Hello,

We sell preschool toys through our own web shop and the large marketplaces. For next year we want a battery talking toy robot for children of three and up. It should talk, sing, light its eyes, drive about on hard indoor floors, and free itself when it meets a wall or a chair leg. The head and arms are posed by hand and must stay where the child leaves them. The child picks from five choices (rhymes, stories, lessons, songs and a change of function), with at least 15 minutes of sound in all.

We expect 100,000 a year. The shop price is $19.99, so it has to reach our warehouse for under $6.50, without batteries.

Each robot travels alone in a carton of 190 x 300 x 120 mm inside, and couriers drop those from 0.8 m. Most returns in this trade are toys that arrive dead, have a broken arm or have lost the battery cover. Please keep it under 600 g with its cells.

It must pass EN 71-1: 110 N of pressure, 90 N of pull and 0.34 N m of twist. It runs at 4.5 V on household AA alkaline cells, draws about 2.3 W in normal play and should last 3 hours on a set. The cells may be reached only with a tool, and whatever closes the cover must not come away from it. We'd like at least 0.1 m/s on fresh cells, so that it looks alive.

The maker is a general toy factory. It has moulding, blow moulding, die casting, sewing, pad printing, spray painting and an assembly hall. Firms nearby do press work, springs, headed and turned metal, rubber, packaging and circuit boards, and the usual catalogue parts can be had within days.

Please tell us what you would build, and where you have doubts.

Kind regards

**Design reasoning**

**What the toy has to survive**

The child sets the loads. A hand pressing on the head gives 110 N, a tug on a hand 90 N and a wrench of the head 0.34 N m. The robot's own weight is small beside these: I expect about 430 g, or 500 g with three cells, so 4.9 N. The carton leaves room for a figure about 270 mm tall. At 100,000 a year nearly everything visible will be moulded ABS, and $6.50 leaves money for one motor and no sensors that aren't essential.

The legs become one rigid pedestal, because walking legs would add joints that break in the post. Head, torso and arms are each a front and a rear shell, closed by screws from behind so that the face and chest stay clean. Snap joints would save labour, but a 90 N pull and a courier's drop both try to open them.

**Getting away from a wall without a sensor**

I consider three drives. Two motors can steer, but the second one costs money. One motor on a fixed axle needs a bumper switch and a reversing circuit. The third puts both wheels on one axle in a turret that can turn without end, driven by an upright shaft through its centre. I take that one, since it escapes mechanically.

The wheels sit 7.8 mm either side of the turret's axis and have a radius of 8 mm. The shaft's torque drives the axle and also tries to turn the turret by the same amount. As the two levers are nearly equal, almost all the thrust lands on one tyre. The turret is 14 mm ahead of the body's middle and the rear idlers 26.7 mm behind it, so the driven pair carries about 26.7/40.7 of 4.9 N, or 3.2 N. One tyre then slips at about 0.7 x 1.6 = 1.1 N. That takes only 1.1 N x 8 mm = 9 mN m. The turret swings round until it finds a free way.

A 130-size motor gives 0.8 mN m at 7,500 rpm. The train is 8:32, 10:30 and 10:40, so 48:1, followed by a 1:1 bevel pair. The wheels turn at 156 rpm, which is 0.13 m/s on 16 mm tyres. At 65% efficiency the axle gets 0.8 x 48 x 0.65 = 25 mN m running and 125 at stall, so the tyres slip long before the motor stalls.

The turret must turn more easily than the tyres scrub. The weight rests on a greased collar 9 mm across around a 6 mm journal. Its drag is about 3.2 N x 0.12 x 3.75 mm = 1.4 mN m, so plain bores will do and no ball bearing is needed. The turret's 33 mm rim can't pass the 30.3 mm hole in the sole, so it stays in when the toy is lifted.

The turret, its cap, the gearbox lid and the wheels are acetal because they carry shafts or teeth. The middle gear and the bevel gear are nylon, so no moulded gear meshes with one of its own material. The two stepped shafts are headed from steel wire. Their 2.5 mm shanks leave shoulders that set how far gears and wheels are pressed on. The case is plain ABS.

The robot is tall on a short wheelbase, so two skids under the toes hang 1 mm above the floor, 23 mm ahead of the turret's axis. They catch it after 2.5 degrees of forward lean, or about 4 when the wheels stand sideways.

**Arms and head that hold a pose and don't come off**

Clicking ratchets would hold a pose, but their teeth suffer when a child forces them. I give each arm a hollow 12 mm stub with a 17 mm flange, trapped when the torso closes. A standard 12 x 2 O-ring in a 15.3 mm seat is squeezed by 17% and supplies the friction. An arm of about 25 g with its weight halfway down its 98 mm needs 0.25 N x 49 mm = 12 mN m. I expect the ring to hold 30 or more.

A 90 N pull along the arm acts 16 mm out from the torso's socket. The stub has a bore of 8.4 mm and a section modulus of 129 mm³, so the bending stress is 90 x 16/129 = 11 MPa. ABS yields at about 40 MPa, which leaves room even for a doubling at the stub's sharp root. The arm's parting plane contains the pull, so both halves of the stub share it.

The neck uses the same stub, upright. Its bore takes two thin leads to the eye lamps, so the head must not turn endlessly. A nose on the neck's flange meets ribs in the chest at 45 degrees each way. It bears at about 6 mm of lever on average, so 0.34 N m puts nearly 60 N on it. No wire crosses a shoulder or the turret.

**Keys, sound and cells**

Five separate push switches would work, but one silicone mat with five domes and carbon pills costs less to fit and closes pads on the main board directly. Each key moves 0.9 mm, and contact comes after 0.25 mm. Then its flange lands on a ribbed tray, which passes a hard push to the four board screws and spares the board's middle.

A long key pressed at its very end tilts, and its middle then moves only about 0.45 mm. Contact at half the stroke would come just there, with nothing in hand, so the pills sit 0.2 mm closer to the board than that. I allow 0.05 mm on the board's posts, 0.05 on the key and 0.1 on the mat, 0.2 mm together. At worst a key at rest then keeps 0.05 mm of air under its pill, and doesn't respond by itself.

A 4 MB memory at 4 bits and 8 kHz holds 17 minutes. The 29 mm speaker, rated 0.5 W and driven at 0.35 W, sits behind a grille in the back.

4.5 V means three AA cells. In the pedestal they would lower the weight, but they would lie above the gearbox, where no door in the sole can reach them. They lie side by side in the back instead, under a door of 58 x 55 mm with two tabs and one captive screw. The screw's neck slides in a threaded washer in the door, so it can't drop out.

**Putting it together**

The output gear is pressed on while the turret is still open, with an anvil under the shaft's foot. Axle and cap follow, then pins, gears, motor and lid. Keys, tray, mat and board go into the chest; contacts, switch and speaker go into the back.

The chest lies face down, and its ring seats reach 3.8 mm past the seam, so head and arms stay put while the harness is plugged in. No two plugs on the main board are alike, so they can't be swapped, which removes one cause of toys that arrive dead. The back closes with six screws, and four more from below clamp the torso to the pedestal. The sole, with drive and idlers, follows, and the cells and their door come last.

For repair, the supply and speaker leads hang in loops, so the back can lie 100 mm off while still connected.

**Against the brief**

- Carton: met. The robot is 165 mm wide over the shoulders, 270 mm high and about 98 mm deep, against 190 x 300 x 120 mm inside.
- Mass: about 500 g with cells by estimate, against 600 g; to be weighed.
- Speed: 0.13 m/s at the motor's rated point, against 0.1; to be tested on fresh cells.
- Five choices, lit eyes and sound: to be tested. The keys, the lamps and memory for 17 minutes are there, but the recordings and the controller's software are still to be made.
- Escape from obstacles: to be tested; it depends on floor and tyre friction.
- Poses that hold: to be tested, also after months of play.
- 4.5 V: met, with 3 x 1.5 V in series. Power: 0.5 A x 4.5 V = 2.3 W by estimate; to be measured.
- Three hours: this needs 1.5 Ah from the cells at 0.5 A, which is near what alkaline AAs give; to be tested down to the 3 V that the logic needs plus its regulator's drop, and the current reduced if they fall short.
- EN 71-1 pressure, pull and twist: to be tested. The stub has margin for a pull along the arm. An outward pull at the claw's tip levers the ball against the torso and puts about 90 x (98 + 15)/15 = 680 N on the stub's flange, so flange, stub root and socket wall must be worked out for it before the moulds are cut, and thickened if they are too weak; I also test that first. The cemented claws and trim depend on workmanship.
- Drop in the carton from 0.8 m: to be tested, above all for broken arms. The packing that must keep them off the carton's walls isn't designed yet.
- Cells behind a tool: met, by the door's screw. A screw that stays in the door: met against a pull. Its thread leaves the insert after 3.5 mm and reaches the washer only after 4.3 mm, so it then turns idly, and a pull alone can't draw it through. Someone who keeps unscrewing and pulls can still wind it out, as with other captive screws of this kind. Please tell me whether that will do; if not, a clip on the neck must replace the washer.
- Battery cover: whether the door holds in a drop is to be tested, and once unscrewed it comes off whole, so it can still be mislaid. As that is one of your main returns, it needs a tether to the back, which isn't in the model yet.
- 100,000 a year: the moulded, stamped and headed pieces suit it, but mould cavities and assembly time, with 4 million screws a year, are still to be planned.
- $6.50: not costed. One motor, no bumper sensor, plain bores, the key mat and one claw design for both arms serve it. Forty tapping screws work against it; I chose them for strength and repair, but parts and labour must be priced before the moulds are ordered, and screws saved if the total is too high.

Weak spots remain. With 1 mm under the skids, the robot will stop at a rug's edge. The cells sit high and make it easier to topple; its tipping angle must be calculated from the weighed parts. A long key pressed at its very end has 0.2 mm in hand, which the tolerances can use up if they all fall the wrong way; the first samples of the mat must be tried for this, and for keys that respond by themselves, and the mat's tolerance tightened if either occurs. The press fits on the 2 mm shaft ends must be tried at the full stall torque, and the ends knurled under the gears and wheels, but not where they run in bearings, if they slip.

design.py (build123d, millimetres) builds the pieces and their assembly, and ends with product, the parts list, where each made piece names the folder of its shop programs. Its other words: bodies: what moves as one, the first standing still; joins: how the copies of a body hold; joints: a tree, each at 0 in the pose drawn; holds_by: the pair that keeps a setting, or hand, or load; stops: copies that meet at the end of a range; couples: gears, screws, belts and cables; rolls: how it runs on the floor; cables: drawn only; order: each copy with the way it comes from, and how far; show: about six seconds of the product at work; along: threaded on before the wire is fixed; bends: pressed aside as the other moves; yearly: how many are made in a year; spec: the ratings, loads, sizes and flows of such a product; turn: leaves its place by turning; drives: what moves each axis; tools: tool points with their payload. Part 1 of 3:

FILE: design.py
"""Talking toy robot: moulded shells, arms and head posed by hand, five chest keys, bump-and-go drive."""

import math
from functools import cache

from build123d import *


# ================================================================ sizes of the outside
# Pedestal, sole and torso take their heights from the floor, the head from eye level, the arms from the
# shoulder axis, the drive its plan from the turret's axis. The shells part at y = 0.
WALL, ARM_WALL, CLAW_WALL, CASE_WALL, CAP_WALL = 1.9, 1.6, 1.3, 1.5, 1.3
ARM_ROOT = 2.8  # the wall that carries the shoulder stub
DRAFT, PIN_DRAFT, SHUT_DRAFT = 1.5, 0.6, 4  # the last where the mould's halves shut on each other
PAST = 1.5  # a half shell's form runs this far past its parting
PLAY = 0.1  # cement gap under the trim and round its pegs
TRIM_PEG_D, OVAL_PEG_L, INSERT_PEG_L = 2.6, 3, 2.6

SOLE_Z, GROOVE_Z, DECK_Z, EYE_Z = 6.5, 21.5, 68, 226
NECK_Z = 186.9  # 0.7 under the head, which so turns clear of the gates' vestiges on the collar's top
SHOULDER_X, SHOULDER_Z = 65, 164.5
LEFT_POSE, RIGHT_POSE = 25, 28  # arms forward of the plumb line

# Rows: height, half width, depth in front, depth behind, fullness (2 is an ellipse), middle in x, middle in y.
SKULL = [(-38.4, 19, 21, 20, 2.1), (-35.5, 25.5, 29, 25.5, 2.2), (-30, 30.3, 35, 30.5, 2.3), (-21, 34, 40.5, 36.5, 2.3),
         (-10, 37.5, 42.5, 41.5, 2.2), (0, 39.5, 42.8, 43.5, 2.1), (10, 40, 42, 44, 2.1), (20, 38.5, 38.5, 42, 2.1),
         (27, 35, 33.5, 38, 2.1), (33.5, 27.5, 26, 30, 2), (38, 16, 15.5, 17.5, 2), (40, 5.5, 5.5, 6, 2)]
BROW = [(-3, 28, 43.6, 0, 2), (-2, 28, 44.1, 0, 2), (5, 28, 43.2, 0, 2), (14, 26, 38.5, 0, 2)]
EYE_X, EYE_Y, EYE_TURN, EYE_D, EYE_RIM_D, EYE_DEPTH = 21.2, 36, 28, 25.4, 30.4, 3.6
EAR_X, EAR_Z, EAR_TILT, EAR_D, EAR_H = 44.3, -0.5, 6.5, 29, 3.6
POD_D, POD_ROOT = 41.5, (27.5, -1.5, 30.6, 32.3)  # root: x, z, half depth, half height
MOUTH_Z, MOUTH_W, MOUTH_H = -21.3, 10.6, 4.8
CREST_PLAN = [(20.5, -22.5), (28, -12), (28.5, 14), (19, 30.5)]
CREST_FRONT, CREST_BACK, CREST_ROOM, CREST_PEG_X = -25.5, 37, 42, 9
CREST = [(z + rise, *rest) for (z, *rest), rise in zip(SKULL[-6:], (2, 2, 2.2, 2.7, 3.5, 3.8))]

TRUNK = [(82, 43, 32.5, 32, 2.6), (91, 42.6, 36, 33.5, 2.5), (96, 40.2, 38, 33.5, 2.5), (101, 37.2, 39.8, 33.5, 2.5),
         (110, 36.4, 41.2, 33.5, 2.5), (120, 37.5, 40.3, 34, 2.5), (130, 39.4, 38.2, 35, 2.7), (139, 43.2, 38, 35.5, 2.8),
         (147, 49, 38, 35.5, 2.9), (157, 53, 38, 35, 3), (167, 53.5, 36.8, 32.5, 3), (174, 52.5, 31.5, 28, 3),
         (179.5, 47, 20.5, 20.5, 3), (182.4, 36, 12, 12, 3), (183.6, 26, 5, 5, 3)]
COLLAR = [(160, 42, 36, 32.5, 2.7), (167, 40, 35.2, 30.8, 2.7), (173, 35.5, 32.4, 28.5, 2.5), (178, 29.5, 28, 26, 2.2),
          (183, 23.8, 23.3, 22.8, 2), (NECK_Z, 18.8, 18.8, 18.7, 2)]
THIGH = [(DECK_Z - 1, 25.9, 32.3, 32, 2.6, 14.5), (76, 24.7, 31.6, 31.2, 2.6, 14.5), (96, 21.8, 30.4, 29, 2.5, 14.5)]
CHEST_X, SOCKET_X, SOCKET_D = 47, 48.8, 31
NECKLINE = [(0, 167.4), (11.5, 168), (17.5, 171), (22, 177), (27.5, 185), (32, 192)]
BELT_TOP = [(0, 105), (14, 107), (24, 111), (36, 118), (46, 126)]
BELT_FOOT = [(0, 91.5), (14, 93.3), (24, 97), (36, 102.5), (46, 108)]
HIP_LINE = [(0, 83.6), (7.5, 84.7), (16, 87.5), (26, 90), (36, 91), (48, 92)]
BELT_H = 1.5
BREAST = [(130, 38.7, 39.4, 0, 2.9), (139, 42.5, 39, 0, 3), (147, 48, 38.5, 0, 3), (158, 51.5, 37, 0, 2.9)]
BREAST_LINE = [(0, 133.5), (14, 133.6), (27, 134.5), (35, 137), (41, 144), (46, 156), (54, 182)]
HIP_DISC_X, HIP_DISC_Z, HIP_DISC_D = 42.3, 109.5, 19
POCKET_X, POCKET_Y, POCKET_Z = 44.2, (6.5, 12.5), (75.5, 92.5)  # depth in front and behind
BUCKLE_W, BUCKLE_Y, BUCKLE_Z = 14.8, 35.2, (75.8, 85.6)
OVAL_Z, OVAL_W, OVAL_H, OVAL_Y, OVAL_PEG_X = 119, 22.6, 11, 40, 6
PAD_Z, BEZEL_W, BEZEL_H, BEZEL_Y, CROWN_Y = 147.5, 52.4, 37.4, 39.2, 42.6
STRIP_X, STRIP_Z, STRIP_TILT, STRIP_R = 37.4, 181.5, 11, 68  # middle of its seat, which is curved to that radius
STRIP_L, STRIP_W, STRIP_H = 17.6, 14.6, 3
PACK_W, PACK_Y, PACK_Z = 62, 40, (97, 157)  # battery box in the back
DIMPLE_D, DIMPLE_DEPTH = 2.2, 0.8
TORSO_DIMPLES = [(32.3, 173.2), (BUCKLE_Y, 82.2)]  # depth, height
TOE_DIMPLE, GUARD_DIMPLE = (47.4, 26.5), (11.3, -30)

FOOT = [(GROOVE_Z - 1, 31.8, 45.8, 47, 2.8, 20, -8), (28, 31.3, 44.8, 46, 2.7, 20, -8), (35, 29.6, 41, 44, 2.5, 20, -8),
        (41, 25.5, 33.5, 41.5, 2.4, 20, -8), (44.3, 20, 25, 36, 2.3, 20, -8), (46, 13, 15, 28, 2.2, 19, -8)]
HEEL = 1  # the heel is this much fuller than the toe
SHIN = [(30, 28.7, 34.4, 34, 2.6, 14.5), (50, 27.8, 33.7, 33.4, 2.6, 14.5), (DECK_Z, 26.9, 33, 32.8, 2.6, 14.5)]
BLOCK_X, BLOCK_Z, BLOCK_PLATE = 50.2, 63.5, 4.2
BLOCK_Y = [(-15.4, 20.5), (-14.8, 17.5)]  # at the foot and at the top
SHIN_PLATE_W, SHIN_PLATE_Y = 15.8, (32.2, 35.2)  # at the crease and at its edges
TOE_PLAN = [(7.8, -24), (8.3, -35), (12.5, -45.5), (23, -51), (33.5, -46.5), (38, -35), (38.5, -20)]
TOE_H, TOE_PEGS = 1.4, [(15, -38), (31.5, -37)]

BALL = [(-15.8, 16.3), (-9, 18.8), (-1, 19.5), (7, 17.9), (13.5, 12.4), (17.6, 0)]  # x, radius
UPPER_ARM = [(-33, 11.9, 9.4, 15, 4), (-22, 12.4, 11, 15, 4), (-6, 12.4, 12.5, 13, 4)]
GUARD = [(-34.4, 11.8, 9.9, 0, 3.6), (-33, 12.9, 11, 0, 3.6), (-22, 13.1, 12.8, 0, 3.6), (-12.5, 13.1, 14.6, 0, 3.6), (-11, 12, 13.6, 0, 3.6)]
FOREARM = [(-59.2, 10.2, 9.3, 9.5, 4.2), (-47, 11.3, 8.4, 12, 4.2), (-36, 11.5, 8.2, 14.3, 4.2), (-28, 11.1, 8, 14, 4.2)]
WRIST_Z = -61
CUFF = [(WRIST_Z, 10.7, 10, 10.1, 3.8), (-59.5, 11.2, 10.5, 10.6, 3.8), (-57.5, 11.1, 10.2, 10.6, 3.8)]
ELBOW_Y, ELBOW_Z, ELBOW_D, ELBOW_X = 4, -32.5, 20, 15.6
INSERT_W, INSERT_Z, INSERT_Y, INSERT_PEGS = 8, (-50.5, -34.7), 7.8, [(0, -38), (0, -45)]
PALM = [(-78, 13.7, 11.6, 0, 3.6, -0.9), (-74.5, 14.4, 12.2, 0, 3.4, -0.8), (-68, 13.3, 12.3, 0, 3.1, -0.5),
        (-63.5, 11.2, 11, 0, 3, -0.2), (WRIST_Z - 0.2, 9.8, 9.6, 0, 3)]
FINGER = [(-98, 1.8, 7.8, 0, 2.8, 0.2), (-96, 3.1, 9, 0, 3, 1.2), (-90, 4, 10, 0, 3.2, 4.8), (-82, 4.4, 10.4, 0, 3.2, 7.6), (-73, 4, 10, 0, 3.2, 7.6)]
THUMB = [(-88.5, 1.8, 6, 0, 2.8, -11), (-86, 3, 7.6, 0, 3, -11), (-80, 3.4, 8.6, 0, 3, -10.6), (-73, 3.2, 8.4, 0, 3, -10)]
JAW_X, JAW_Z, JAW_W = -1.8, -72, 11.8
KNUCKLE_Z = -89.5

# ================================================================ sizes of the inside
# Thread-forming screws: shank, length, head, head height, pilot, boss, well.
SCREW = dict(d=2.6, length=8, head=4.9, high=2.16, pilot=2.1, boss=5.4, well=5.8)
SMALL = dict(d=2.2, length=6.5, head=4.2, high=1.83, pilot=1.75, boss=4.4, well=4.9)
SHORT = dict(SMALL, length=5)
WELL_WALL, WELL_FLOOR, NEST = 1.3, 1.6, 1.2  # each boss nests in the end of its well
SHELL_R, CASE_R, KEY_R, RIB_R = 1, 0.7, 0.6, 0.5  # inside corners: half the wall, less at a rib's root


def twins(*spots):
    return [(way * x, z) for x, z in spots for way in (1, -1)]


HEAD_SCREWS, HEAD_MEET = twins((9, 15), (15, -23)), -18
CREST_SEAT_Z = 35.3  # the crest's screw is reached through the neck
TORSO_SCREWS, TORSO_MEET = twins((27, 171.5), (37.5, 147), (28, 78)), -12
ARM_SCREWS, ARM_MEET = [(1, 0), (0, -51.5)], [-6, 1]
SOLE_SCREWS, SOLE_MEET = [twins((23.5, -36)), twins((10, 24))], [29, 52]
LEAD_HOLE_D = 9

# Waist: two pegs locate the torso, and two screws in each of its halves pull it flat onto the ribbed deck.
WAIST_X, WAIST_Y, WAIST_PAD, WAIST_PILOT = 19, 27, 2.4, 7
WAIST_SCREWS = {back: twins((WAIST_X, WAIST_Y if back else -WAIST_Y)) for back in (False, True)}
DECK_PEGS, DECK_PEG_D, DECK_PEG_H = twins((28, 0)), 3, 3.4
DECK_RIB_PITCH, DECK_RIB_T, DECK_RIB_H = 8, 1.3, 8

# A shoulder strip's foot passes through a notch in the seam; both torso halves close over its flange.
STRIP_STEM, STRIP_FLANGE, STRIP_FLANGE_T, STRIP_FOOT_W, STRIP_GRIP = 7.2, 11.6, 2, 11, 2.3

# Neck and shoulders: a flanged stub with an O-ring 12 x 2 (ISO 3601), squeezed by 17%.
STUB_D, STUB_BORE, STUB_FLANGE, STUB_PLAY = 12, 8.4, 17, 0.3
RING_CORD, RING_SEAT_D, RING_AT, RING_RIB = 2, 15.3, 4.45, 2.3
HORN, HORN_LEAD, HORN_MOUTH = 3.8, 1.4, 16.8  # the chest's seats reach past the seam, and hold head and arms until the back is on
NECK_WALL, SOCKET_WALL = 2, SOCKET_X - CHEST_X + WALL
NECK_RANGE, NECK_STOP_X, NECK_LUG_W = 45, 10, 14
TANG_W, TANG_T, TANG_FLANGE = 8.6, 7.6, 2
CLAW_PINS, CLAW_PIN_D = [(6, -66.6), (-6.6, -66.6)], 1.8
LENS_PEG_X, LENS_PEG_D = 7.5, 2
LAMP_PITCH = 2.54  # 5 mm lamp, T-1 3/4
BOARD_T, BOARD_CORNER, EYE_BOARD_CORNER, BOARD_HOLE, LEAD_D, VOLTS = 1.2, 5, 1.5, 2.4, 0.9, 4.5
EYE_BOARD, EYE_BOARD_Y, EYE_BOARD_SCREWS, EYE_SOCKET = (53, 13), -24.8, twins((8, 0)), (0, 2)

KEY_Y, KEY_GAP, KEY_TRAVEL, KEY_WALL, KEY_FLANGE, KEY_RISE = -30, 0.3, 0.9, 1.2, 0.95, 1.8
KEY_PLANS = {"centre": [(-10.1, -5.5), (10.1, -5.5), (10.1, 5.5), (-10.1, 5.5)],
             "long": [(-10.4, 8.2), (10.4, 8.2), (21.6, 16), (-21.6, 16)],
             "side": [(12.8, -6.6), (23.5, -14.1), (23.5, 14.1), (12.8, 6.6)]}
KEY_STEMS = {"centre": (0, 0), "long": (0, 12), "side": (18, 0)}
DOMES = [KEY_STEMS["centre"], *((way * x, way * z) for x, z in (KEY_STEMS["long"], KEY_STEMS["side"]) for way in (1, -1))]
MAT_T, DOME_H, DOME_D, KEY_PRELOAD, VENT = 1, 4.4, 9, 0.2, (1.2, 0.3)
KEY_OVERTRAVEL = 0.65  # the pill meets the board this far before the key meets the tray; over half the travel, as a long key may tilt
PILL_D, PILL_T, PILL_Z = 3.6, 0.5, KEY_TRAVEL + KEY_PRELOAD - KEY_OVERTRAVEL
KEY_FLANGE_T, KEY_BLADE = 1.2, (1.4, 4.4)
BOARD, BOARD_Y, BOARD_SCREWS = (66, 34), -18.3, twins((29.3, 11), (29.3, -11))
MAT_L, MAT_SQUEEZE = 55, 0.1
# The keys bottom on a ribbed tray, which hangs on the board's posts and stands clear of the mat between its ends.
TRAY, TRAY_Y, TRAY_T, TRAY_WALL, TRAY_CLEAR = (51.4, 37), KEY_Y + KEY_FLANGE_T + KEY_TRAVEL, 1.7, 1.4, 0.7
TRAY_RIB_X, TRAY_RIB_Z, TRAY_EAR_D, TRAY_EAR_Y = 9, 6, 7.4, -24
# No two leads of the main board have the same plug: JST PH with two pins and with three (the middle one empty), JST ZE and JST GH.
# Each: socket, plug, height of the plug's seat, distance between its two leads.
PH = dict(socket=(8, 5, 6.6), plug=(5.8, 3.6, 6.8), seat=1.8, pitch=2)
PH3 = dict(socket=(10, 5, 6.6), plug=(7.8, 3.6, 6.8), seat=1.8, pitch=4)
ZE = dict(socket=(7.5, 5.8, 7), plug=(4.5, 4.2, 7), seat=2, pitch=1.5)
GH = dict(socket=(5.75, 4.25, 4.2), plug=(3.75, 2.8, 5.7), seat=1.6, pitch=1.25)
SOCKETS = {"supply": (19, 11.5), "eyes": (-17, 11.5), "motor": (-17, -10.5), "speaker": (17, -11.3)}
PLUGS = {"supply": PH, "eyes": GH, "motor": PH3, "speaker": ZE}

CELL_D, CELL_L, CELL_PITCH = 14.3, 50.3, 14.8  # AA, IEC LR6
BOX_X, BOX_Z, BOX_FLOOR, CELL_Y = 27.8, 130.3, 23.3, 30.6
BOX_H = 3 * CELL_PITCH + 0.2
CELL_ZS = [BOX_Z + k * CELL_PITCH for k in (-1, 0, 1)]
CONTACT_T, CONTACT_W, CONTACT_H, CONTACT_TAB, CONTACT_CORNER = 0.4, 13.6, 14.6, (3.5, 6.5), 0.2
BOX_WALL, BARB, PRONG_X, PRONG_W, PRONG_ROOT = 1.6, 0.6, 4.5, 0.8, 3.5
SPRING_D, SPRING_WIRE, SPRING_FREE = 5.4, 0.5, 8
SPRING_L = 2 * (BOX_X - CONTACT_T) - CELL_L
DOOR_T, DOOR_X, DOOR_Z, DOOR_TAB_X, DOOR_TAB_W = 1.8, 29.3, (98.5, 153.8), 15, 7
DOOR_SCREW_Z, DOOR_SEAT_Y, DOOR_SEAT_T, DOOR_BOSS_D = 102.7, 36.4, 1.2, 7.4
# The door's screw is captive: its neck slides in a threaded washer behind the seat, and its thread can't be pulled back through.
# It runs in a brass insert, so far in that the thread is free of the insert before it meets the washer.
CAPTIVE = dict(d=2.5, pitch=0.45, length=10, head=5, high=2.1, neck=1.9, neck_length=6.5)
WASHER_D, WASHER_T, WASHER_GRIP, NUT_D, NUT_L, NUT_WAY_D = 4.5, 1, 0.06, 3.5, 4, 4
WASHER_Y, NUT_Y = DOOR_SEAT_Y - DOOR_SEAT_T - WASHER_T, DOOR_SEAT_Y - CAPTIVE["neck_length"]
SWITCH_Z, SWITCH_Y, SWITCH_PITCH, SWITCH_TRAVEL, SWITCH_PLATE = 162.5, 27.6, 15, 3, 0.5
SPEAKER_Z, SPEAKER_Y, SPEAKER_D, SPEAKER_H = 85.5, 20, 29, 8.5
GRILLE_D, GRILLE_Y, GRILLE_HOLE = 27, 36, 1.8
SPEAKER_PAD_D, SPEAKER_PAD_T, SPEAKER_PAD_SQUEEZE = 14, 2, 0.6
STRAP_X, STRAP_Y, STRAP_T = 19.6, SPEAKER_Y - SPEAKER_H - SPEAKER_PAD_T + SPEAKER_PAD_SQUEEZE, 1.8
STRAP_RIB_Z, STRAP_RIB_H, SPEAKER_TAG_X, SPEAKER_TAG_Z = 3, 1.6, 4, 10.5
WIRE_D, FORK_GAP, FORK_H = 1.2, 1.1, 2  # forks on the strap grip the speaker's leads
THIN_WIRE_D = 1  # the most that a JST GH contact takes

TURRET_Y, TURRET_D, TURRET_Z, TURRET_FLANGE = -14, 29.5, (2.4, 19), 33
AXLE_Z, WHEEL_X, WHEEL_W, RIM_D, AXLE_L = 8, 7.8, 4, 12, 26
SHAFT_D, RUN_D, PRESS_D, PIN_CHAMFER = 2, 2.2, 1.92, 0.2
SHANK_D = 2.5  # the middle of shaft and axle: gears and wheels are pressed up to its shoulders
THRUST_D = 9  # the robot's weight rests on this greased collar, which drags by under 2 mN m
JOURNAL_D, JOURNAL_Z, TURRET_SCREWS = 6, 24.2, [(0, 10.2), (0, -10.2)]
BLISTER_X, BLISTER_W, BLISTER_Z, BLISTER_WALL = (2.4, 5.8), 7.4, 1.5, 1  # room in the cap for the wheel's bevel teeth
SHAFT_Z = (10.2, 36.2)
IDLER_X, IDLER_Y, IDLER_D, IDLER_W, PIN_L = 34.5, 26.7, 17, 4, 16
SKIDS, SKID_D, SKID_Z, RING_D, RING_Z = twins((36, -37)), 4, 1, 42, 4.6

MODULE, BEVEL_MODULE, BACKLASH, SHIFT = 0.5, 0.9, 0.12, 0.3
MOTOR_TEETH, CROWN_TEETH, PINION_TEETH, MIDDLE_TEETH, OUTPUT_TEETH, BEVEL_TEETH = 8, 32, 10, 30, 40, 10
MIDDLE_AT, CROWN_AT = (-7.3, 10), (-13.1, 18)  # 0.1 closer than 12.5 and 10, as the load takes up the bores' play
OUTPUT_Z, MIDDLE_Z, CROWN_Z = (24.5, 27), (27.4, 29.4), (29.8, 30.8)
CROWN_HUB_Z = 33.2  # 0.6 under the lid's boss, which so clears the gate's vestige on the hub
BEVEL_Z, BEVEL_HUB_Z = (2.9, WHEEL_X - WHEEL_W / 2), 8.3  # from the apex
BEVEL_D = BEVEL_MODULE * (BEVEL_TEETH + 1.4)
# Each shaft's length, and the places of its two shoulders.
UPRIGHT_SHAFT = SHAFT_Z[1] - SHAFT_Z[0], AXLE_Z + BEVEL_HUB_Z - SHAFT_Z[0], OUTPUT_Z[0] - SHAFT_Z[0]
DRIVE_AXLE = AXLE_L, AXLE_L / 2 - BEVEL_Z[1], AXLE_L / 2 + BEVEL_Z[0]
MOTOR_X, MOTOR_Z, MOTOR_L, MOTOR_D, MOTOR_FLATS = 3, 33.5, 25, 20.1, 15.1  # 130 frame
MOTOR_NOSE, MOTOR_TAIL = (6.15, 1.7), (10, 2.3)  # its bosses: across, long
CASE_Z, LID_Z, PIN_Z, CASE_CORNER = 19.5, 38.5, 20.6, 2.6
PIN_PLAY, PIN_SLOT = 0.05, 0.4  # the lid is set by the crown gear's pin; the middle gear's stands in a slot that points at it
CASE_PLAN = [(-13, -13), (13, -13), (13, 6), (30, 6), (30, 30), (-24.8, 30), (-24.8, 9), (-13, -2)]
LID_SCREWS, CASE_SCREWS = [(11.8, -11.8), (-27.1, 20), (-2, 32.3)], [(-22.2, -5.5), (22.8, 1.5)]
LID_EAR_TURNS = (135, 0, -90)  # from each screw toward the wall
RATIO = CROWN_TEETH * MIDDLE_TEETH * OUTPUT_TEETH / (MOTOR_TEETH * PINION_TEETH ** 2)


# ================================================================ modelling tools
def tan(angle):
    return math.tan(math.radians(angle))


def smooth(rows, count):
    """Rows at even steps, on curves that pass through the given rows without overshooting them."""
    rows = [(*row, 0, 0)[:7] for row in rows]
    steps = [math.hypot(b[0] - a[0], max(abs(b[i] - a[i]) for i in (1, 2, 3, 5))) for a, b in zip(rows, rows[1:])]
    rates = [[(v - u) / h for u, v in zip(a, b)] for a, b, h in zip(rows, rows[1:], steps)]
    slopes = [rates[0], *([2 * p * q / (p + q) if p * q > 0 else 0 for p, q in zip(a, b)] for a, b in zip(rates, rates[1:])), rates[-1]]
    out = []
    for i in range(count):
        s, k = i * sum(steps) / (count - 1), 0
        while k < len(steps) - 1 and s > steps[k]:
            s, k = s - steps[k], k + 1
        t, h = s / steps[k], steps[k]
        out.append([(1 + 2 * t) * (1 - t) ** 2 * a + t * (1 - t) ** 2 * h * p + t * t * (3 - 2 * t) * b + t * t * (t - 1) * h * q
                    for a, b, p, q in zip(rows[k], rows[k + 1], slopes[k], slopes[k + 1])])
    return out


def inset_rows(rows, inset, ends):
    """The rows of the surface that lies inset under the given one; ends moves the first and the last row inward."""
    rows, out = smooth(rows, 2 * len(rows) + 1), []
    for k, row in enumerate(rows):
        a, b = rows[max(k - 1, 0)], rows[min(k + 1, len(rows) - 1)]
        slopes = [(b[i] - a[i]) / (b[0] - a[0]) for i in (1, 2, 3)]
        mean, share = (slopes[0] + slopes[1]) / 2, k / (len(rows) - 1)
        rise = inset * mean / math.hypot(1, mean)
        rise += ends[0] * max(1 - 2 * share, 0) - ends[1] * max(2 * share - 1, 0)
        sizes = [max(row[i] - inset * math.hypot(1, s) + s * rise, 0.5) for i, s in zip((1, 2, 3), slopes)]
        out.append((row[0] + rise, *sizes, *row[4:]))
    return out


def squircle(angle, full):
    c, s = math.cos(angle), math.sin(angle)
    r = (abs(c) ** full + abs(s) ** full) ** (-1 / full)
    return r * c, r * s


@cache
def _half_form(rows, inset, back, ends, past):
    rows, wires, way = inset_rows(rows, inset, ends), [], 1 if back else -1
    for k, (z, half, front, rear, full, x, _) in enumerate(rows):
        depth = (rear if back else front) + past
        lean = min(tan(DRAFT) * depth, 0.3 * half)
        tilt = tan(1) * depth * (1 - 2 * k / (len(rows) - 1))
        half += lean * past / depth
        units = [squircle(i * math.pi / 16, full) for i in range(17)]
        points = [(x + (half - lean * v) * u, way * (depth * v - past), z + tilt * (v - past / depth)) for u, v in units]
        leads = [Vector(-lean, way * sign * depth, sign * tilt) * (math.pi / 16) for sign in (1, -1)]
        curve = Edge.make_spline(points, leads, parameters=list(range(17)), scale=False)
        wires.append(Wire([curve, Edge.make_line(points[-1], points[0])]))
    return Solid.make_loft(wires)


def half_form(rows, inset=0.0, back=False, ends=(0, 0), past=PAST):
    """A lofted body for one half shell, in front of the parting or behind it; its sides and ends have draft."""
    return _half_form(tuple(rows), inset, back, ends, past)


def ring_of(row, heel=0):
    """The closed outline of one row."""
    z, half, front, rear, full, x, y = (*row, 0, 0)[:7]
    units = [squircle(math.pi + k * math.pi / 16, full + heel * (k > 16)) for k in range(32)]
    points = [(x + half * u, y + (rear if v > 0 else front) * v, z) for u, v in units]
    return Wire([Edge.make_spline(points, periodic=True, parameters=list(range(33)))])


def full_form(rows, inset=0.0, ends=(0, 0), heel=0):
    """A lofted body, closed all round."""
    return Solid.make_loft([ring_of(row, heel) for row in inset_rows(rows, inset, ends)])


def at_y(y):
    """A sketch plane at y whose x and y are the product's x and z; it looks forward."""
    return Plane.XZ.offset(-y)


def band(line, shift, up, back=False):
    """All above (up = 1) or below (up = -1) a symmetric line across the torso; the cut face leans for draft."""
    with BuildPart() as part:
        for depth in (-4, 50):
            lean = shift - up * depth * tan(1)
            points = [(-x, z + lean) for x, z in line[:0:-1]] + [(x, z + lean) for x, z in line]
            far = line[0][1] + up * 45
            with BuildSketch(at_y(depth if back else -depth)):
                with BuildLine():
                    Spline(points)
                    Polyline(points[-1], (points[-1][0], far), (points[0][0], far), points[0])
                make_face()
        loft(ruled=True)
    return part.part


def pad(x, z, y0, y1, radius=0.0, draft=PIN_DRAFT, edge=0.0):
    """A block over the ranges x and z that starts at y0 and tapers toward y1, where its edge may be rounded."""
    with BuildPart() as part:
        for y in (y0, y1):
            lean = abs(y - y0) * tan(draft)
            with BuildSketch(at_y(y)), Locations((sum(x) / 2, sum(z) / 2)):
                sizes = abs(x[1] - x[0]) - 2 * lean, abs(z[1] - z[0]) - 2 * lean
                RectangleRounded(*sizes, radius) if radius else Rectangle(*sizes)
        loft(ruled=True)
        if edge:
            fillet(part.faces().sort_by(Axis.Y)[0 if y1 < y0 else -1].edges(), edge)
    return part.part


def notch(width, z, way, depth):
    """A notch in a shell's seam, width across at its floor; its sides lean, as steel shuts on steel there."""
    return pad(about(0, width + 2 * (depth + 1) * tan(SHUT_DRAFT)), z, -way, way * depth, draft=SHUT_DRAFT)


def block(x, y, z0, z1, radius=0.0, draft=PIN_DRAFT, edge=0.0):
    """A block over the ranges x and y that starts at z0 and tapers toward z1."""
    return pad(x, y, -z0, -z1, radius, draft, edge).rotate(Axis.X, -90)


def rounded(shape, radius, level, axis=Axis.Z):
    """The shape with a fillet on each edge that lies flat at that level along the axis."""
    return shape.fillet(radius, [edge for edge in shape.edges() if all(abs((edge @ t).dot(axis.direction) - level) < 0.01 for t in (0, 0.5, 1))])


def about(middle, size):
    return middle - size / 2, middle + size / 2


def cone(start, end, d, draft):
    run = Vector(end) - Vector(start)
    plane = Plane(start, z_dir=run)
    if not draft:
        return Solid.make_cylinder(d / 2, run.length, plane)
    return Solid.make_cone(d / 2, d / 2 + run.length * tan(draft), run.length, plane)


def pins_y(spots, y0, y1, d, draft=PIN_DRAFT):
    """Bosses or core pins along y at (x, z): d across at y0, growing toward y1."""
    return [cone((x, y0, z), (x, y1, z), d, draft) for x, z in spots]


def pins_z(spots, z0, z1, d, draft=PIN_DRAFT):
    """Bosses or core pins along z at (x, y): d across at z0, growing toward z1."""
    return [cone((x, y, z0), (x, y, z1), d, draft) for x, y in spots]


def spun(points, axis=Axis.Z, curve=(), back=False):
    """A body of revolution about X or Z from (place along the axis, radius) corners, closed by a curve if one is given."""
    with BuildPart() as part:
        with BuildSketch(Plane.XY if axis == Axis.X else Plane.ZY):
            with BuildLine():
                Polyline(points, close=not curve)
                if curve:
                    Spline(points[-1], *curve, points[0])
            make_face()
        revolve(axis=axis)
    return part.part.mirror(Plane.XZ) if back else part.part


def both(shape):
    """A feature and its twin on the robot's other side."""
    return [shape, shape.mirror(Plane.YZ)]


def mirrored(*corners):
    return [*corners, *((-x, y) for x, y in corners[::-1])]


def side_of(back):
    """The room on one side of the parting plane."""
    return Solid.make_box(300, 100, 500, Plane((-150, 0 if back else -100, -150)))


def well_tubes(pins, spots, meet, far, way, screw=SCREW):
    """Screw wells that run from far to the boss at meet; way points from the boss to the screw's head."""
    return pins(spots, meet - way * NEST, far, screw["well"] + 2 * WELL_WALL)


def well_holes(pins, spots, meet, far, way, screw=SCREW):
    """The well itself, the hole through its floor and the nest for the boss."""
    return [*pins(spots, meet + way * WELL_FLOOR, far, screw["well"]),
            *pins(spots, meet - way, meet + way * (WELL_FLOOR + 1), screw["d"] + 0.3, 0),
            *pins(spots, meet, meet - way * (NEST + 1), screw["boss"] + 0.25, 4)]


def pilots(pins, spots, mouth, way, depth, screw=SCREW):
    """Pilot holes with a lead-in, from mouth along way."""
    return [*pins(spots, mouth - way, mouth + way * depth, screw["pilot"] + 0.08, -PIN_DRAFT),
            *pins(spots, mouth + way * 0.4, mouth - way * 0.1, screw["pilot"] - 0.1, 42)]


# ================================================================ the skin
EYE_PLANE = Plane((0, 0, 0), x_dir=(1, tan(EYE_TURN), 0), z_dir=(tan(EYE_TURN), -1, 0))
EYE_PLACES = [Rot(0, turn, 0) * Pos(EYE_X, -EYE_Y, 0) for turn in (0, 180)]
EAR_PLACE = Pos(EAR_X, 0, EAR_Z) * Rot(0, EAR_TILT, 0)


def eye_plug(steps):
    """A body through circles that lie parallel to the left eye, each given as (depth along y, diameter)."""
    with BuildPart() as part:
        for depth, d in steps:
            with BuildSketch(Plane((0, depth, 0), EYE_PLANE.x_dir, EYE_PLANE.z_dir)):
                Circle(d / 2)
        loft(ruled=True)
    return part.part


def ear_pod(inset, back):
    """A cone from the skull out to the tilted, slightly crowned ear face."""
    way, (x, z, depth, height) = -1 if back else 1, POD_ROOT
    with BuildPart() as part:
        with BuildSketch(Plane((x - 0.1 - inset, 0, z), (0, way, 0), (1, 0, 0))):
            Ellipse(depth - 0.7 * inset, height - 0.7 * inset)
        rim = Plane(EAR_PLACE * Location(Plane((1, 0, 0), (0, way, 0), (1, 0, 0))))
        with BuildSketch(rim):
            Ellipse(POD_D / 2 - 0.8 - 1.2 * inset, POD_D / 2 - 0.6 - 1.2 * inset)
        loft(ruled=True)
        crown = [(-30, 0), (-inset, 0), (-inset - 0.6, POD_D / 2 - 1), (-inset - 1.4, POD_D / 2 + 0.4), (-30, POD_D + 14)]
        add(spun(crown, Axis.X, back=back).moved(EAR_PLACE), mode=Mode.INTERSECT)
    return part.part


@cache
def head_form(back, inset=0.0):
    """Skull and ear pods."""
    with BuildPart() as part:
        add(half_form(SKULL, inset, back))
        add(both(ear_pod(inset, back)))
    return part.part


def head_skin(back):
    with BuildPart() as part:
        add(head_form(back))
        if not back:
            add(half_form(BROW, past=0.5))
            rim = eye_plug([(0, EYE_RIM_D - 2), (0.9, EYE_RIM_D), (4, EYE_RIM_D + 1.6), (9, EYE_RIM_D + 2.4)])
            add([rim.moved(place) for place in EYE_PLACES])
            for y, grow in ((-36, 1.2), (-42.6, -0.4)):
                with BuildSketch(at_y(y)), Locations((0, MOUTH_Z)):
                    Ellipse(MOUTH_W / 2 + grow, MOUTH_H / 2 + grow)
            add(loft(ruled=True, mode=Mode.PRIVATE) & half_form(SKULL, -1))
    return part.part


@cache
def torso_form(back, inset=0.0):
    """Trunk, collar, thighs and all that is cored out with them."""
    way, lean = 1 if back else -1, PIN_DRAFT if inset else 0  # the underside is level: a slide forms it
    under = pad((-70, 70), (DECK_Z - 20, DECK_Z + inset - 4 * tan(lean)), -way * 4, way * 50, draft=-lean)
    thigh = half_form(THIGH, inset, back, past=2.5) - under
    if inset == WALL:
        thigh = thigh.fillet(SHELL_R, thigh.faces().sort_by(Axis.Z)[0].edges().sort_by(SortBy.LENGTH)[-1:])
    with BuildPart() as part:
        add(half_form(TRUNK, inset, back))
        add(pad((inset - CHEST_X, CHEST_X - inset), (0, 250), -way * 3, way * 50, draft=DRAFT), mode=Mode.INTERSECT)
        add([band(NECKLINE, -1.4 * inset, 1, back), band(HIP_LINE, inset, -1, back)], mode=Mode.SUBTRACT)
        add(half_form(COLLAR, inset, back, ends=(0, inset / 4), past=2))
        add(both(thigh & Solid.make_box(60, 100, 100, Plane((0, -50, 30)))))
        r = HIP_DISC_D / 2 - inset
        disc = spun([(HIP_DISC_X - inset, 0), (30, 0), (30, r + 0.6), (HIP_DISC_X - 3.2 - inset / 2, r)], Axis.X, [(HIP_DISC_X - 1 - inset, r * 0.62)], back)
        add(both(disc.moved(Pos(0, 0, HIP_DISC_Z))))
        add(both(pad((30, POCKET_X - inset), (POCKET_Z[0] + inset, POCKET_Z[1] - inset), -way * 3, way * (POCKET_Y[back] - inset), 1.6, DRAFT, 0 if inset else 0.9)))
        if back:
            add(pad(about(0, PACK_W - 2 * inset), (PACK_Z[0] + inset, PACK_Z[1] - inset), 12, PACK_Y - inset, 3 - inset))
            grille = pins_y([(0, SPEAKER_Z)], GRILLE_Y - inset, 15, GRILLE_D - 2 * inset, DRAFT)[0]
            add(rounded(grille, SHELL_R, GRILLE_Y - inset, Axis.Y) if inset else grille)
        else:
            add(pad(about(0, BUCKLE_W - 2 * inset), (BUCKLE_Z[0] + inset, BUCKLE_Z[1] - inset), -20, inset - BUCKLE_Y, 0.8, 1, 0 if inset else 0.5))
        add(under, mode=Mode.SUBTRACT)
    return part.part


def key_crown(rise):
    """The low pyramid that the key panel and, further out, the keys' faces follow, about the panel's middle."""
    with BuildPart() as part:
        for y, w, h in ((20, 58, 43), (BEZEL_Y - 0.6 + rise / 2, 56, 41), (CROWN_Y + rise, 23, 13.7)):
            with BuildSketch(at_y(-y)):
                Rectangle(w, h)
        loft(ruled=True)
    return part.part


def torso_skin(back):
    way = 1 if back else -1
    with BuildPart() as belt:
        add(half_form(TRUNK, -BELT_H, back, past=1))
        add(pad((-45, 45), (85, 124), -way * 5, way * 60, draft=0), mode=Mode.INTERSECT)
        add([band(BELT_TOP, 0, 1, back), band(BELT_FOOT, 0, -1, back)], mode=Mode.SUBTRACT)
    with BuildPart() as part:
        add(torso_form(back))
        add(belt.part)
        r = SOCKET_D / 2
        socket = spun([(45.5, 0), (45.5, r), (SOCKET_X - 1, r - 0.2), (SOCKET_X - 0.4, r - 0.9), (SOCKET_X, 0)], Axis.X, back=back)
        add(both(socket.moved(Pos(0, 0, SHOULDER_Z))))
        if not back:
            add(half_form(BREAST, past=0.5) - band(BREAST_LINE, 0, -1))
            bezel = pad(about(0, BEZEL_W + 0.4), about(0, BEZEL_H + 0.4), KEY_Y, -46, 3, 1) & key_crown(0)
            add(bezel.moved(Pos(0, 0, PAD_Z)))
            for y, grow in ((36, 4), (OVAL_Y + 0.9, 2)):
                with BuildSketch(at_y(-y)), Locations((0, OVAL_Z)):
                    Ellipse((OVAL_W + grow) / 2, (OVAL_H + grow) / 2)
            loft(ruled=True)
    return part.part


@cache
def foot_form(inset=0.0):
    return full_form(FOOT, inset, (-max(inset, 0), 0), HEEL)


def side_block(x, inset, heights, radius, edge=0.0):
    """A block beside the shin over the range x; its rear edge slopes."""
    with BuildPart() as part:
        for z, (front, rear), lean in zip(heights, BLOCK_Y, (0, 0.5)):
            with BuildSketch(Plane.XY.offset(z)), Locations((sum(x) / 2, (front + rear) / 2)):
                RectangleRounded(x[1] - x[0] - 2 * lean, rear - front - 2 * inset, radius)
        loft(ruled=True)
        if edge:
            fillet(part.faces().sort_by(Axis.Z)[-1].edges(), edge)
    return part.part


@cache
def pedestal_form(inset=0.0):
    """Feet, shins, side blocks and shin plate; a room runs out through the bottom."""
    with BuildPart() as part:
        add(foot_form(inset))
        shin = full_form(SHIN, inset, ends=(0, inset))
        add(shin.fillet(SHELL_R, shin.faces().sort_by(Axis.Z)[-1].edges()) if inset else shin)
        low = GROOVE_Z + 2
        add(side_block((30, BLOCK_X - 0.4 - inset), 1.4 + inset, (low, BLOCK_Z - inset), 1, SHELL_R - 0.2 if inset else 0))
        if not inset:
            add(side_block((BLOCK_X - BLOCK_PLATE, BLOCK_X), 0, (low + 0.5, BLOCK_Z + 0.3), 1.4, 0.7))
        half, (crease, edge) = SHIN_PLATE_W / 2 - inset, SHIN_PLATE_Y
        with BuildSketch(Plane.XY.offset(33)):
            Polygon((-2, -20), (-2, inset - crease + 0.8), (half + 0.4, inset - edge - 0.4), (half + 0.4, -20), align=None)
        extrude(amount=BLOCK_Z - 33 - inset, taper=1)
        split(bisect_by=Plane.YZ)
        mirror(about=Plane.YZ)
    return part.part


def arm_side(back):
    """The room on one side of the arm's parting, which steps back through the elbow."""
    far = 60 if back else -60
    with BuildPart() as part:
        with BuildSketch(Plane.YZ):
            Polygon((0, 60), (0, -19.8), (ELBOW_Y, -24), (ELBOW_Y, -43), (0, -56), (0, -120), (far, -120), (far, 60), align=None)
        extrude(amount=70, both=True)
    return part.part


@cache
def arm_form(back, inset=0.0):
    """Ball, upper arm, elbow and forearm of the left arm."""
    with BuildPart() as part:
        ball = [(x - inset * x / math.hypot(x, r), r - inset * r / math.hypot(x, r)) for x, r in BALL[1:]]
        flat = BALL[0][0] + inset * ARM_ROOT / ARM_WALL
        add(spun([ball[-1], (flat, 0), (flat + 0.5, BALL[0][1] - inset * 0.7)], Axis.X, ball[:-1], back))
        add(half_form(UPPER_ARM, inset, back, ends=(inset, 0), past=1.5 if back else 6))
        add(half_form(FOREARM, inset, back, past=1 if back else 5))
        r, x = ELBOW_D / 2 - inset, ELBOW_X - inset
        elbow = spun([(x, 0), (5, 0), (5, r + 0.3), (x - 3, r)], Axis.X, [(x - 0.9, r * 0.6)], back)
        add(both(elbow.moved(Pos(0, ELBOW_Y, ELBOW_Z))))
    return part.part


def arm_skin(back):
    with BuildPart() as part:
        add(arm_form(back))
        add(half_form(CUFF, 0, back, past=2))
        if not back:
            add(half_form(GUARD, past=5.5))
    return part.part


@cache
def claw_form(inset=0.0):
    """Palm, fingers and thumb of the left claw, in front of its parting."""
    with BuildPart() as part:
        add(half_form(PALM, inset, ends=(inset, 1.2 * inset)))
        for rows in (FINGER, THUMB):
            add(half_form(rows[1:] if inset > CLAW_WALL / 2 else rows, inset, ends=(0.3 * inset, 0), past=2))
        with BuildSketch(at_y(3)), Locations((JAW_X, JAW_Z - 5)):
            Ellipse(JAW_W / 2 - 0.9 + inset, 5 + inset)
        with BuildSketch(at_y(-15)), Locations((JAW_X, JAW_Z - 5)):
            Ellipse(JAW_W / 2 + inset, 5.9 + inset)
        loft(ruled=True, mode=Mode.SUBTRACT)
    return part.part


# ================================================================ neck and shoulder joints
def stub(wall, back):
    """Journal, flange, ring seat and bead along +x, from the face of a wall of that thickness."""
    r, flange = STUB_D / 2, STUB_FLANGE / 2
    return spun([(-1.4, 0), (-1.4, r), (wall + 0.3, r), (wall + 0.5, flange), (wall + 2.9, flange), (wall + 3.1, r), (wall + 5.8, r),
                 (wall + 6, r + 0.7), (wall + 6.6, r + 0.7), (wall + 7.2, r - 0.2), (wall + 7.5, 0)], Axis.X, back=back)


NECK_PLACE = Pos(0, 0, NECK_Z - EYE_Z) * Rot(0, 90, 0)
NECK_RING_Z = NECK_Z - NECK_WALL - RING_AT
SHOULDER_RING_X = SOCKET_X - SOCKET_WALL - RING_AT


# ================================================================ head
def ear_seat(back):
    r = EAR_D / 2 + 0.15
    return spun([(2, 0), (2, r), (-1.6, r), (-1.7, r + 1.6), (-3.4, r + 1.6), (-3.9, 0)], Axis.X, back=back).moved(EAR_PLACE)


def head_shell(back, bosses):
    """What both halves of the head share: skin, room, spigot, ear seats with their ribs, and the crest's seat."""
    way = 1 if back else -1
    with BuildPart() as room:
        add(head_form(back, WALL))
        ribs = [rib for z in (-7, 6) for rib in both(pad((EAR_X - 8, EAR_X + 2), about(z, 1.8), way * 30, -way * 3))]
        ribs.append(pad(about(0, 8), (CREST_SEAT_Z - 0.25, 42), way * 24, -way * 3))
        add(ribs + bosses, mode=Mode.SUBTRACT)
    with BuildPart() as part:
        add(head_skin(back))
        add(stub(NECK_WALL, back).moved(NECK_PLACE))
        add(side_of(back), mode=Mode.INTERSECT)
        add(room.part, mode=Mode.SUBTRACT)
        add(both(ear_seat(back)) + pins_z([(0, 0)], -55, -30, STUB_BORE, 0), mode=Mode.SUBTRACT)
        add(pins_z(twins((CREST_PEG_X, 0)), 33, 45, 4.3, 0) + pins_z([(0, 0)], 33, 45, SMALL["d"] + 0.3, 0), mode=Mode.SUBTRACT)
        add(pins_z([(0, 0)], CREST_SEAT_Z + WELL_FLOOR, 45, SMALL["boss"] + 0.3, 0), mode=Mode.SUBTRACT)
    return part.part


def neck_lug():
    """A broad nose on the neck's flange."""
    turn, half, flange = math.radians(NECK_RANGE), NECK_LUG_W / 2, NECK_Z - EYE_Z - NECK_WALL
    flank = [(x, (x * math.cos(turn) - NECK_STOP_X) / math.sin(turn)) for x in (half, 0.7)]
    with BuildPart() as part:
        with BuildSketch(Plane.XY.offset(flange - 4)):
            Polygon(*mirrored((half + 0.1, -3), *flank)[::-1], align=None)
        extrude(amount=5)
        add(pad(about(0, 20), (flange - 2.85, flange - 0.55), -4.4, -16), mode=Mode.INTERSECT)
    return part.part


def make_face_shell():
    cups = [eye_plug([(-2, EYE_RIM_D), (EYE_DEPTH + WALL, EYE_RIM_D - 1.6)]).moved(place) for place in EYE_PLACES]
    bosses = pins_y(HEAD_SCREWS, HEAD_MEET, -50, SCREW["boss"]) + pins_y(EYE_BOARD_SCREWS, EYE_BOARD_Y, -50, SMALL["boss"])
    with BuildPart() as part:
        add([head_shell(False, cups + bosses), neck_lug()])
        socket = eye_plug([(-4, EYE_D + 0.5), (EYE_DEPTH, EYE_D + 0.2)])
        add([socket.moved(place) for place in EYE_PLACES], mode=Mode.SUBTRACT)
        add(pins_y(twins((EYE_X, 0)), -40, -26, 5.4, 0), mode=Mode.SUBTRACT)
        add(pins_y(twins((EYE_X - LENS_PEG_X, 0), (EYE_X + LENS_PEG_X, 0)), -42, -24.5, LENS_PEG_D + PLAY, 0), mode=Mode.SUBTRACT)
        add(pilots(pins_y, HEAD_SCREWS[:2], HEAD_MEET, -1, 18) + pilots(pins_y, HEAD_SCREWS[2:], HEAD_MEET, -1, 14.5), mode=Mode.SUBTRACT)
        add(pilots(pins_y, EYE_BOARD_SCREWS, EYE_BOARD_Y, -1, 12, SMALL), mode=Mode.SUBTRACT)
    return part.part


def make_rear_head():
    with BuildPart() as part:  # screw wells
        add(head_shell(True, well_tubes(pins_y, HEAD_SCREWS, HEAD_MEET, 50, 1)))
        add(well_tubes(pins_y, HEAD_SCREWS, HEAD_MEET, 0, 1))
        add(well_holes(pins_y, HEAD_SCREWS, HEAD_MEET, 50, 1), mode=Mode.SUBTRACT)
    return part.part


def lens_dome(inset):
    radius = 75
    return Solid.make_sphere(radius - inset, Plane(EYE_PLANE.z_dir * (1.1 - radius), x_dir=-EYE_PLANE.z_dir, z_dir=(0, 0, 1)))


def make_eye_lens():
    with BuildPart() as part:
        add(eye_plug([(-3, EYE_D - 0.15), (EYE_DEPTH - 0.02, EYE_D)]) & lens_dome(0))
        with BuildPart(mode=Mode.SUBTRACT):
            add(eye_plug([(-3, EYE_D - 3), (EYE_DEPTH + 1, EYE_D - 2.8)]) & lens_dome(1.4))
            for x in (LENS_PEG_X, -LENS_PEG_X):
                add(pins_y([(x, 0)], -9, 9, LENS_PEG_D, 0), mode=Mode.SUBTRACT)
        for x in (LENS_PEG_X, -LENS_PEG_X):
            face = x * tan(EYE_TURN)
            add(pins_y([(x, 0)], face + 2, face + EYE_DEPTH + WALL, LENS_PEG_D, 0))
    return part.part


def make_ear_disc():
    r = EAR_D / 2
    with BuildPart() as part:
        add(spun([(EAR_H, 0), (-3.2, 0), (-3.2, r + 1.4), (-1.8, r + 1.4), (-1.8, r), (-0.2, r - 0.05)], Axis.Z, [(EAR_H - 1.1, r * 0.55)]))
        add(spun([(EAR_H - 1.5, 0), (-4, 0), (-4, r - 1.4), (-1, r - 1.5)], Axis.Z, [(EAR_H - 2.5, r * 0.5)]), mode=Mode.SUBTRACT)
        add(spun([(EAR_H - 0.9, 0), (EAR_H - 0.9, 3.3), (EAR_H + 0.1, 2.9), (EAR_H + 0.4, 2.2), (EAR_H + 0.4, 0)]))
    return part.part


def crest_plan(inset):
    """The crest's outline, leaning in toward the top."""
    with BuildPart() as part:
        for z, lean in ((18, -1), (46, 1.5)):
            k = 1 - (inset + lean) / 28
            plan = [(x * k, 6 + (y - 6) * k) for x, y in CREST_PLAN]
            other = [(-x, y) for x, y in plan]
            with BuildSketch(Plane.XY.offset(z)) as outline:
                with BuildLine():
                    Polyline(plan)
                    Polyline(other)
                    ThreePointArc(plan[0], (0, 6 + (CREST_FRONT - 6) * k), other[0])
                    ThreePointArc(plan[-1], (0, 6 + (CREST_BACK - 6) * k), other[-1])
                make_face()
                fillet(outline.vertices(), 4 * k)
        loft(ruled=True)
    return part.part


def make_crest():
    with BuildPart() as part:
        add(crest_plan(0) & full_form(CREST))
        add(pins_z([(0, 1)], 45, 30, CREST_ROOM, DRAFT)[0] & full_form(CREST, WALL), mode=Mode.SUBTRACT)
        add(full_form(SKULL, -0.02), mode=Mode.SUBTRACT)
        add(pins_z(twins((CREST_PEG_X, 0)), 36, 42, 3.9, 0.8))
        add(pins_z([(0, 0)], CREST_SEAT_Z + WELL_FLOOR, 42.2, SMALL["boss"]))  # pegs and screw boss
        add(pins_z(twins((CREST_PEG_X, 0)), 40.6, 35, 1.8, 1) + pilots(pins_z, [(0, 0)], CREST_SEAT_Z + WELL_FLOOR, 1, 5.6, SMALL), mode=Mode.SUBTRACT)
    return part.part


def make_eye_board():
    with BuildPart() as part:
        with BuildSketch():
            RectangleRounded(*EYE_BOARD, EYE_BOARD_CORNER)
            with Locations(EYE_BOARD_SCREWS):
                Circle(BOARD_HOLE / 2, mode=Mode.SUBTRACT)
            with Locations(twins((EYE_X - LAMP_PITCH / 2, 0), (EYE_X + LAMP_PITCH / 2, 0))):
                Circle(LEAD_D / 2, mode=Mode.SUBTRACT)
        extrude(amount=BOARD_T)
    return part.part


# ================================================================ torso
STRIP_PLACE = Pos(STRIP_X, 0, STRIP_Z) * Rot(0, STRIP_TILT, 0)
RING_PLACES = [*(Pos(x, 0, SHOULDER_Z) for x in (SHOULDER_RING_X, -SHOULDER_RING_X)), Pos(0, 0, NECK_RING_Z) * Rot(0, 90, 0)]

def arched(sections):
    """A body along y through sections (y, half length, underside, top, lean of the ends) that follow the shoulder's curve."""
    with BuildPart() as part:
        for y, half, low, high, lean in sections:
            arcs = [[(x, z - x * x / (2 * STRIP_R)) for x in (-end, 0, end)] for z, end in ((low, half), (high, half - lean))]
            with BuildSketch(at_y(y)):
                with BuildLine():
                    for arc in arcs:
                        ThreePointArc(arc)
                    Line(arcs[0][0], arcs[1][0])
                    Line(arcs[0][2], arcs[1][2])
                make_face()
        loft(ruled=True)
    return part.part


def strip_notch(way, grow=0.0):
    """The notch in one half's seam for the stem of a shoulder strip."""
    return both(notch(STRIP_STEM + 0.2 + 2 * grow, (-STRIP_GRIP - 1, 1), way, STRIP_FOOT_W / 2 + PLAY + grow).moved(STRIP_PLACE))


def ring_seat(back):
    """The seat of a friction ring about x."""
    r = RING_SEAT_D / 2
    with BuildPart() as part:
        with BuildSketch(Plane.YZ):
            if back:
                Circle(r)
            else:
                with BuildLine():
                    flank = [(0, r), (HORN - HORN_LEAD, r + 0.03), (HORN, HORN_MOUTH / 2), (HORN + 1, HORN_MOUTH / 2)]
                    Polyline(*flank, *((y, -z) for y, z in flank[::-1]))
                    ThreePointArc((0, -r), (-r, 0), (0, r))
                make_face()
        extrude(amount=2, both=True)
    return part.part


def torso_shell(back, bosses):
    """What both halves of the torso share: skin, room, the three bearings with their friction ribs, the strips' seats and the waist's bosses."""
    way, end, rib = 1 if back else -1, HORN + 0.2 * back, RING_RIB + 0.8
    ribs = both(pad(about(SHOULDER_RING_X, rib), about(SHOULDER_Z, 22), way * 36, end))
    ribs.append(pad((-13, 13), about(NECK_RING_Z, rib - 0.2), way * 28, end))
    with BuildPart() as room:
        add(torso_form(back, WALL))
        ledge = pad(about(0, STRIP_L + 0.6), (-STRIP_GRIP - 22 * tan(PIN_DRAFT), 3), way * 22, -way * 3)
        waist = pad(about(WAIST_X, SCREW["boss"] + 0.4), (DECK_Z, DECK_Z + WAIST_PILOT + 1.6), way * 36, way * (WAIST_Y - SCREW["boss"] / 2), 1.5, 1)
        add(ribs + bosses + both(ledge.moved(STRIP_PLACE)) + both(waist), mode=Mode.SUBTRACT)
    with BuildPart() as part:
        add(torso_skin(back))
        add(side_of(back), mode=Mode.INTERSECT)
        add(room.part, mode=Mode.SUBTRACT)
        if not back:
            add([horn & side_of(True) for horn in ribs])
        seat = arched([(way * y, STRIP_L / 2 + PLAY + y * tan(PIN_DRAFT), -y * tan(PIN_DRAFT), 4, 0) for y in (-1, 14)])
        add(both(seat.moved(STRIP_PLACE)), mode=Mode.SUBTRACT)
        bore = STUB_D + STUB_PLAY
        bores = both(cone((SOCKET_X - 5, 0, SHOULDER_Z), (SOCKET_X + 2, 0, SHOULDER_Z), bore, 0))
        bores += pins_z([(0, 0)], NECK_Z - 3, NECK_Z + 2, bore, 0) + [ring_seat(back).moved(place) for place in RING_PLACES]
        bores += pins_z([(0, 0)], DECK_Z - 2, DECK_Z + 3, LEAD_HOLE_D, 0) + pins_z(DECK_PEGS, DECK_Z - 2, DECK_Z + 3, DECK_PEG_D + 2 * PLAY, 0)
        add(bores + strip_notch(way) + pilots(pins_z, WAIST_SCREWS[back], DECK_Z, 1, WAIST_PILOT), mode=Mode.SUBTRACT)
    return part.part


def key_outline(kind, grow):
    with BuildSketch() as sketch:
        Polygon(*KEY_PLANS[kind], align=None)
        offset(amount=min(grow, 0) - 0.6, kind=Kind.INTERSECTION)
        offset(amount=max(grow, 0) + 0.6)
    return sketch.sketch


def key_prism(kind, grow, start=0.0):
    """A key's outline, grown, from its flange outward with draft."""
    with BuildPart() as part:
        with BuildSketch(at_y(start)):
            add(key_outline(kind, grow))
        extrude(amount=17, taper=PIN_DRAFT)
    return part.part


KEY_PLACE = Pos(0, KEY_Y, PAD_Z)
KEYS = [("centre", 0), ("long", 0), ("long", 180), ("side", 0), ("side", 180)]


def make_front_torso():
    posts = [(x, PAD_Z + z) for x, z in BOARD_SCREWS]
    bosses = pins_y(TORSO_SCREWS, TORSO_MEET, -45, SCREW["boss"])
    bosses += pins_y(posts, BOARD_Y, -40, SMALL["boss"]) + pins_y(posts, TRAY_EAR_Y, -40, SMALL["boss"] + 1.2)
    bosses.append(pad(about(0, BEZEL_W - 0.6), about(PAD_Z, BEZEL_H - 0.6), KEY_Y, -45, 2.6, -PIN_DRAFT))
    bosses += both(pad((NECK_STOP_X + 0.08, NECK_STOP_X + 2), (NECK_RING_Z, NECK_Z), -2.5, -28, draft=-PIN_DRAFT))
    with BuildPart() as part:
        add(torso_shell(False, bosses))
        add([key_prism(kind, KEY_GAP, 0.5).moved(KEY_PLACE * Rot(0, turn, 0)) for kind, turn in KEYS], mode=Mode.SUBTRACT)
        with BuildSketch(at_y(-OVAL_Y)), Locations((0, OVAL_Z)):
            Ellipse(OVAL_W / 2 + PLAY, OVAL_H / 2 + PLAY)
        extrude(amount=3, mode=Mode.SUBTRACT)
        add(pins_y(twins((OVAL_PEG_X, OVAL_Z)), -42, -35, TRIM_PEG_D + PLAY, 0), mode=Mode.SUBTRACT)
        for y, z in TORSO_DIMPLES:
            add(pins_y([(0, z)], DIMPLE_DEPTH - y, -y - 3, DIMPLE_D, 15), mode=Mode.SUBTRACT)
        for k, depth in enumerate((15, 14, 12)):
            add(pilots(pins_y, TORSO_SCREWS[2 * k:2 * k + 2], TORSO_MEET, -1, depth), mode=Mode.SUBTRACT)
        add(pilots(pins_y, posts[:2], BOARD_Y, -1, 13, SMALL) + pilots(pins_y, posts[2:], BOARD_Y, -1, 10.3, SMALL), mode=Mode.SUBTRACT)
    return part.part


DOOR_SCREW = [(0, DOOR_SCREW_Z)]
SWITCH_SCREWS = twins((SWITCH_PITCH / 2, SWITCH_Z))
STRAP_SCREWS = twins((STRAP_X, SPEAKER_Z))
END_TABS = [(-1, CELL_ZS[0]), (1, CELL_ZS[2])]  # side and height of the minus and the plus end
BRIDGE_TABS = [(way, BOX_Z - way * CELL_PITCH / 2) for way in (1, -1)]


def battery_room():
    """The box for three cells, less its dividers and the keepers of the contacts."""
    with BuildPart() as part:
        add(pad((-BOX_X, BOX_X), about(BOX_Z, BOX_H), BOX_FLOOR, PACK_Y + 1, draft=-PIN_DRAFT))
        lines = [BOX_Z + k * CELL_PITCH for k in (-1.5, -0.5, 0.5, 1.5)]
        add([pad((1.5 - BOX_X, BOX_X - 1.5), about(z, 1.4), BOX_FLOOR - 1, BOX_FLOOR + 4) for z in lines[1:3]], mode=Mode.SUBTRACT)
        fillet([edge for edge in part.edges().group_by(Axis.Y)[0] if abs(edge.center().X) < 1], CASE_R)  # the ends stay square for the contacts
        ribs = [keeper for z in lines for keeper in both(pad((BOX_X - 2.6, BOX_X - 1), about(z, 3.6), BOX_FLOOR - 1, BOX_FLOOR + 2.5))]
        ribs += [pad(about(way * BOX_X, 2.2), about(z, 1.2), BOX_FLOOR - 1, PACK_Y - DOOR_T - 0.4, draft=0.5) for way, z in zip((-1, 1), lines[1:3])]
        add(ribs, mode=Mode.SUBTRACT)
    return part.part
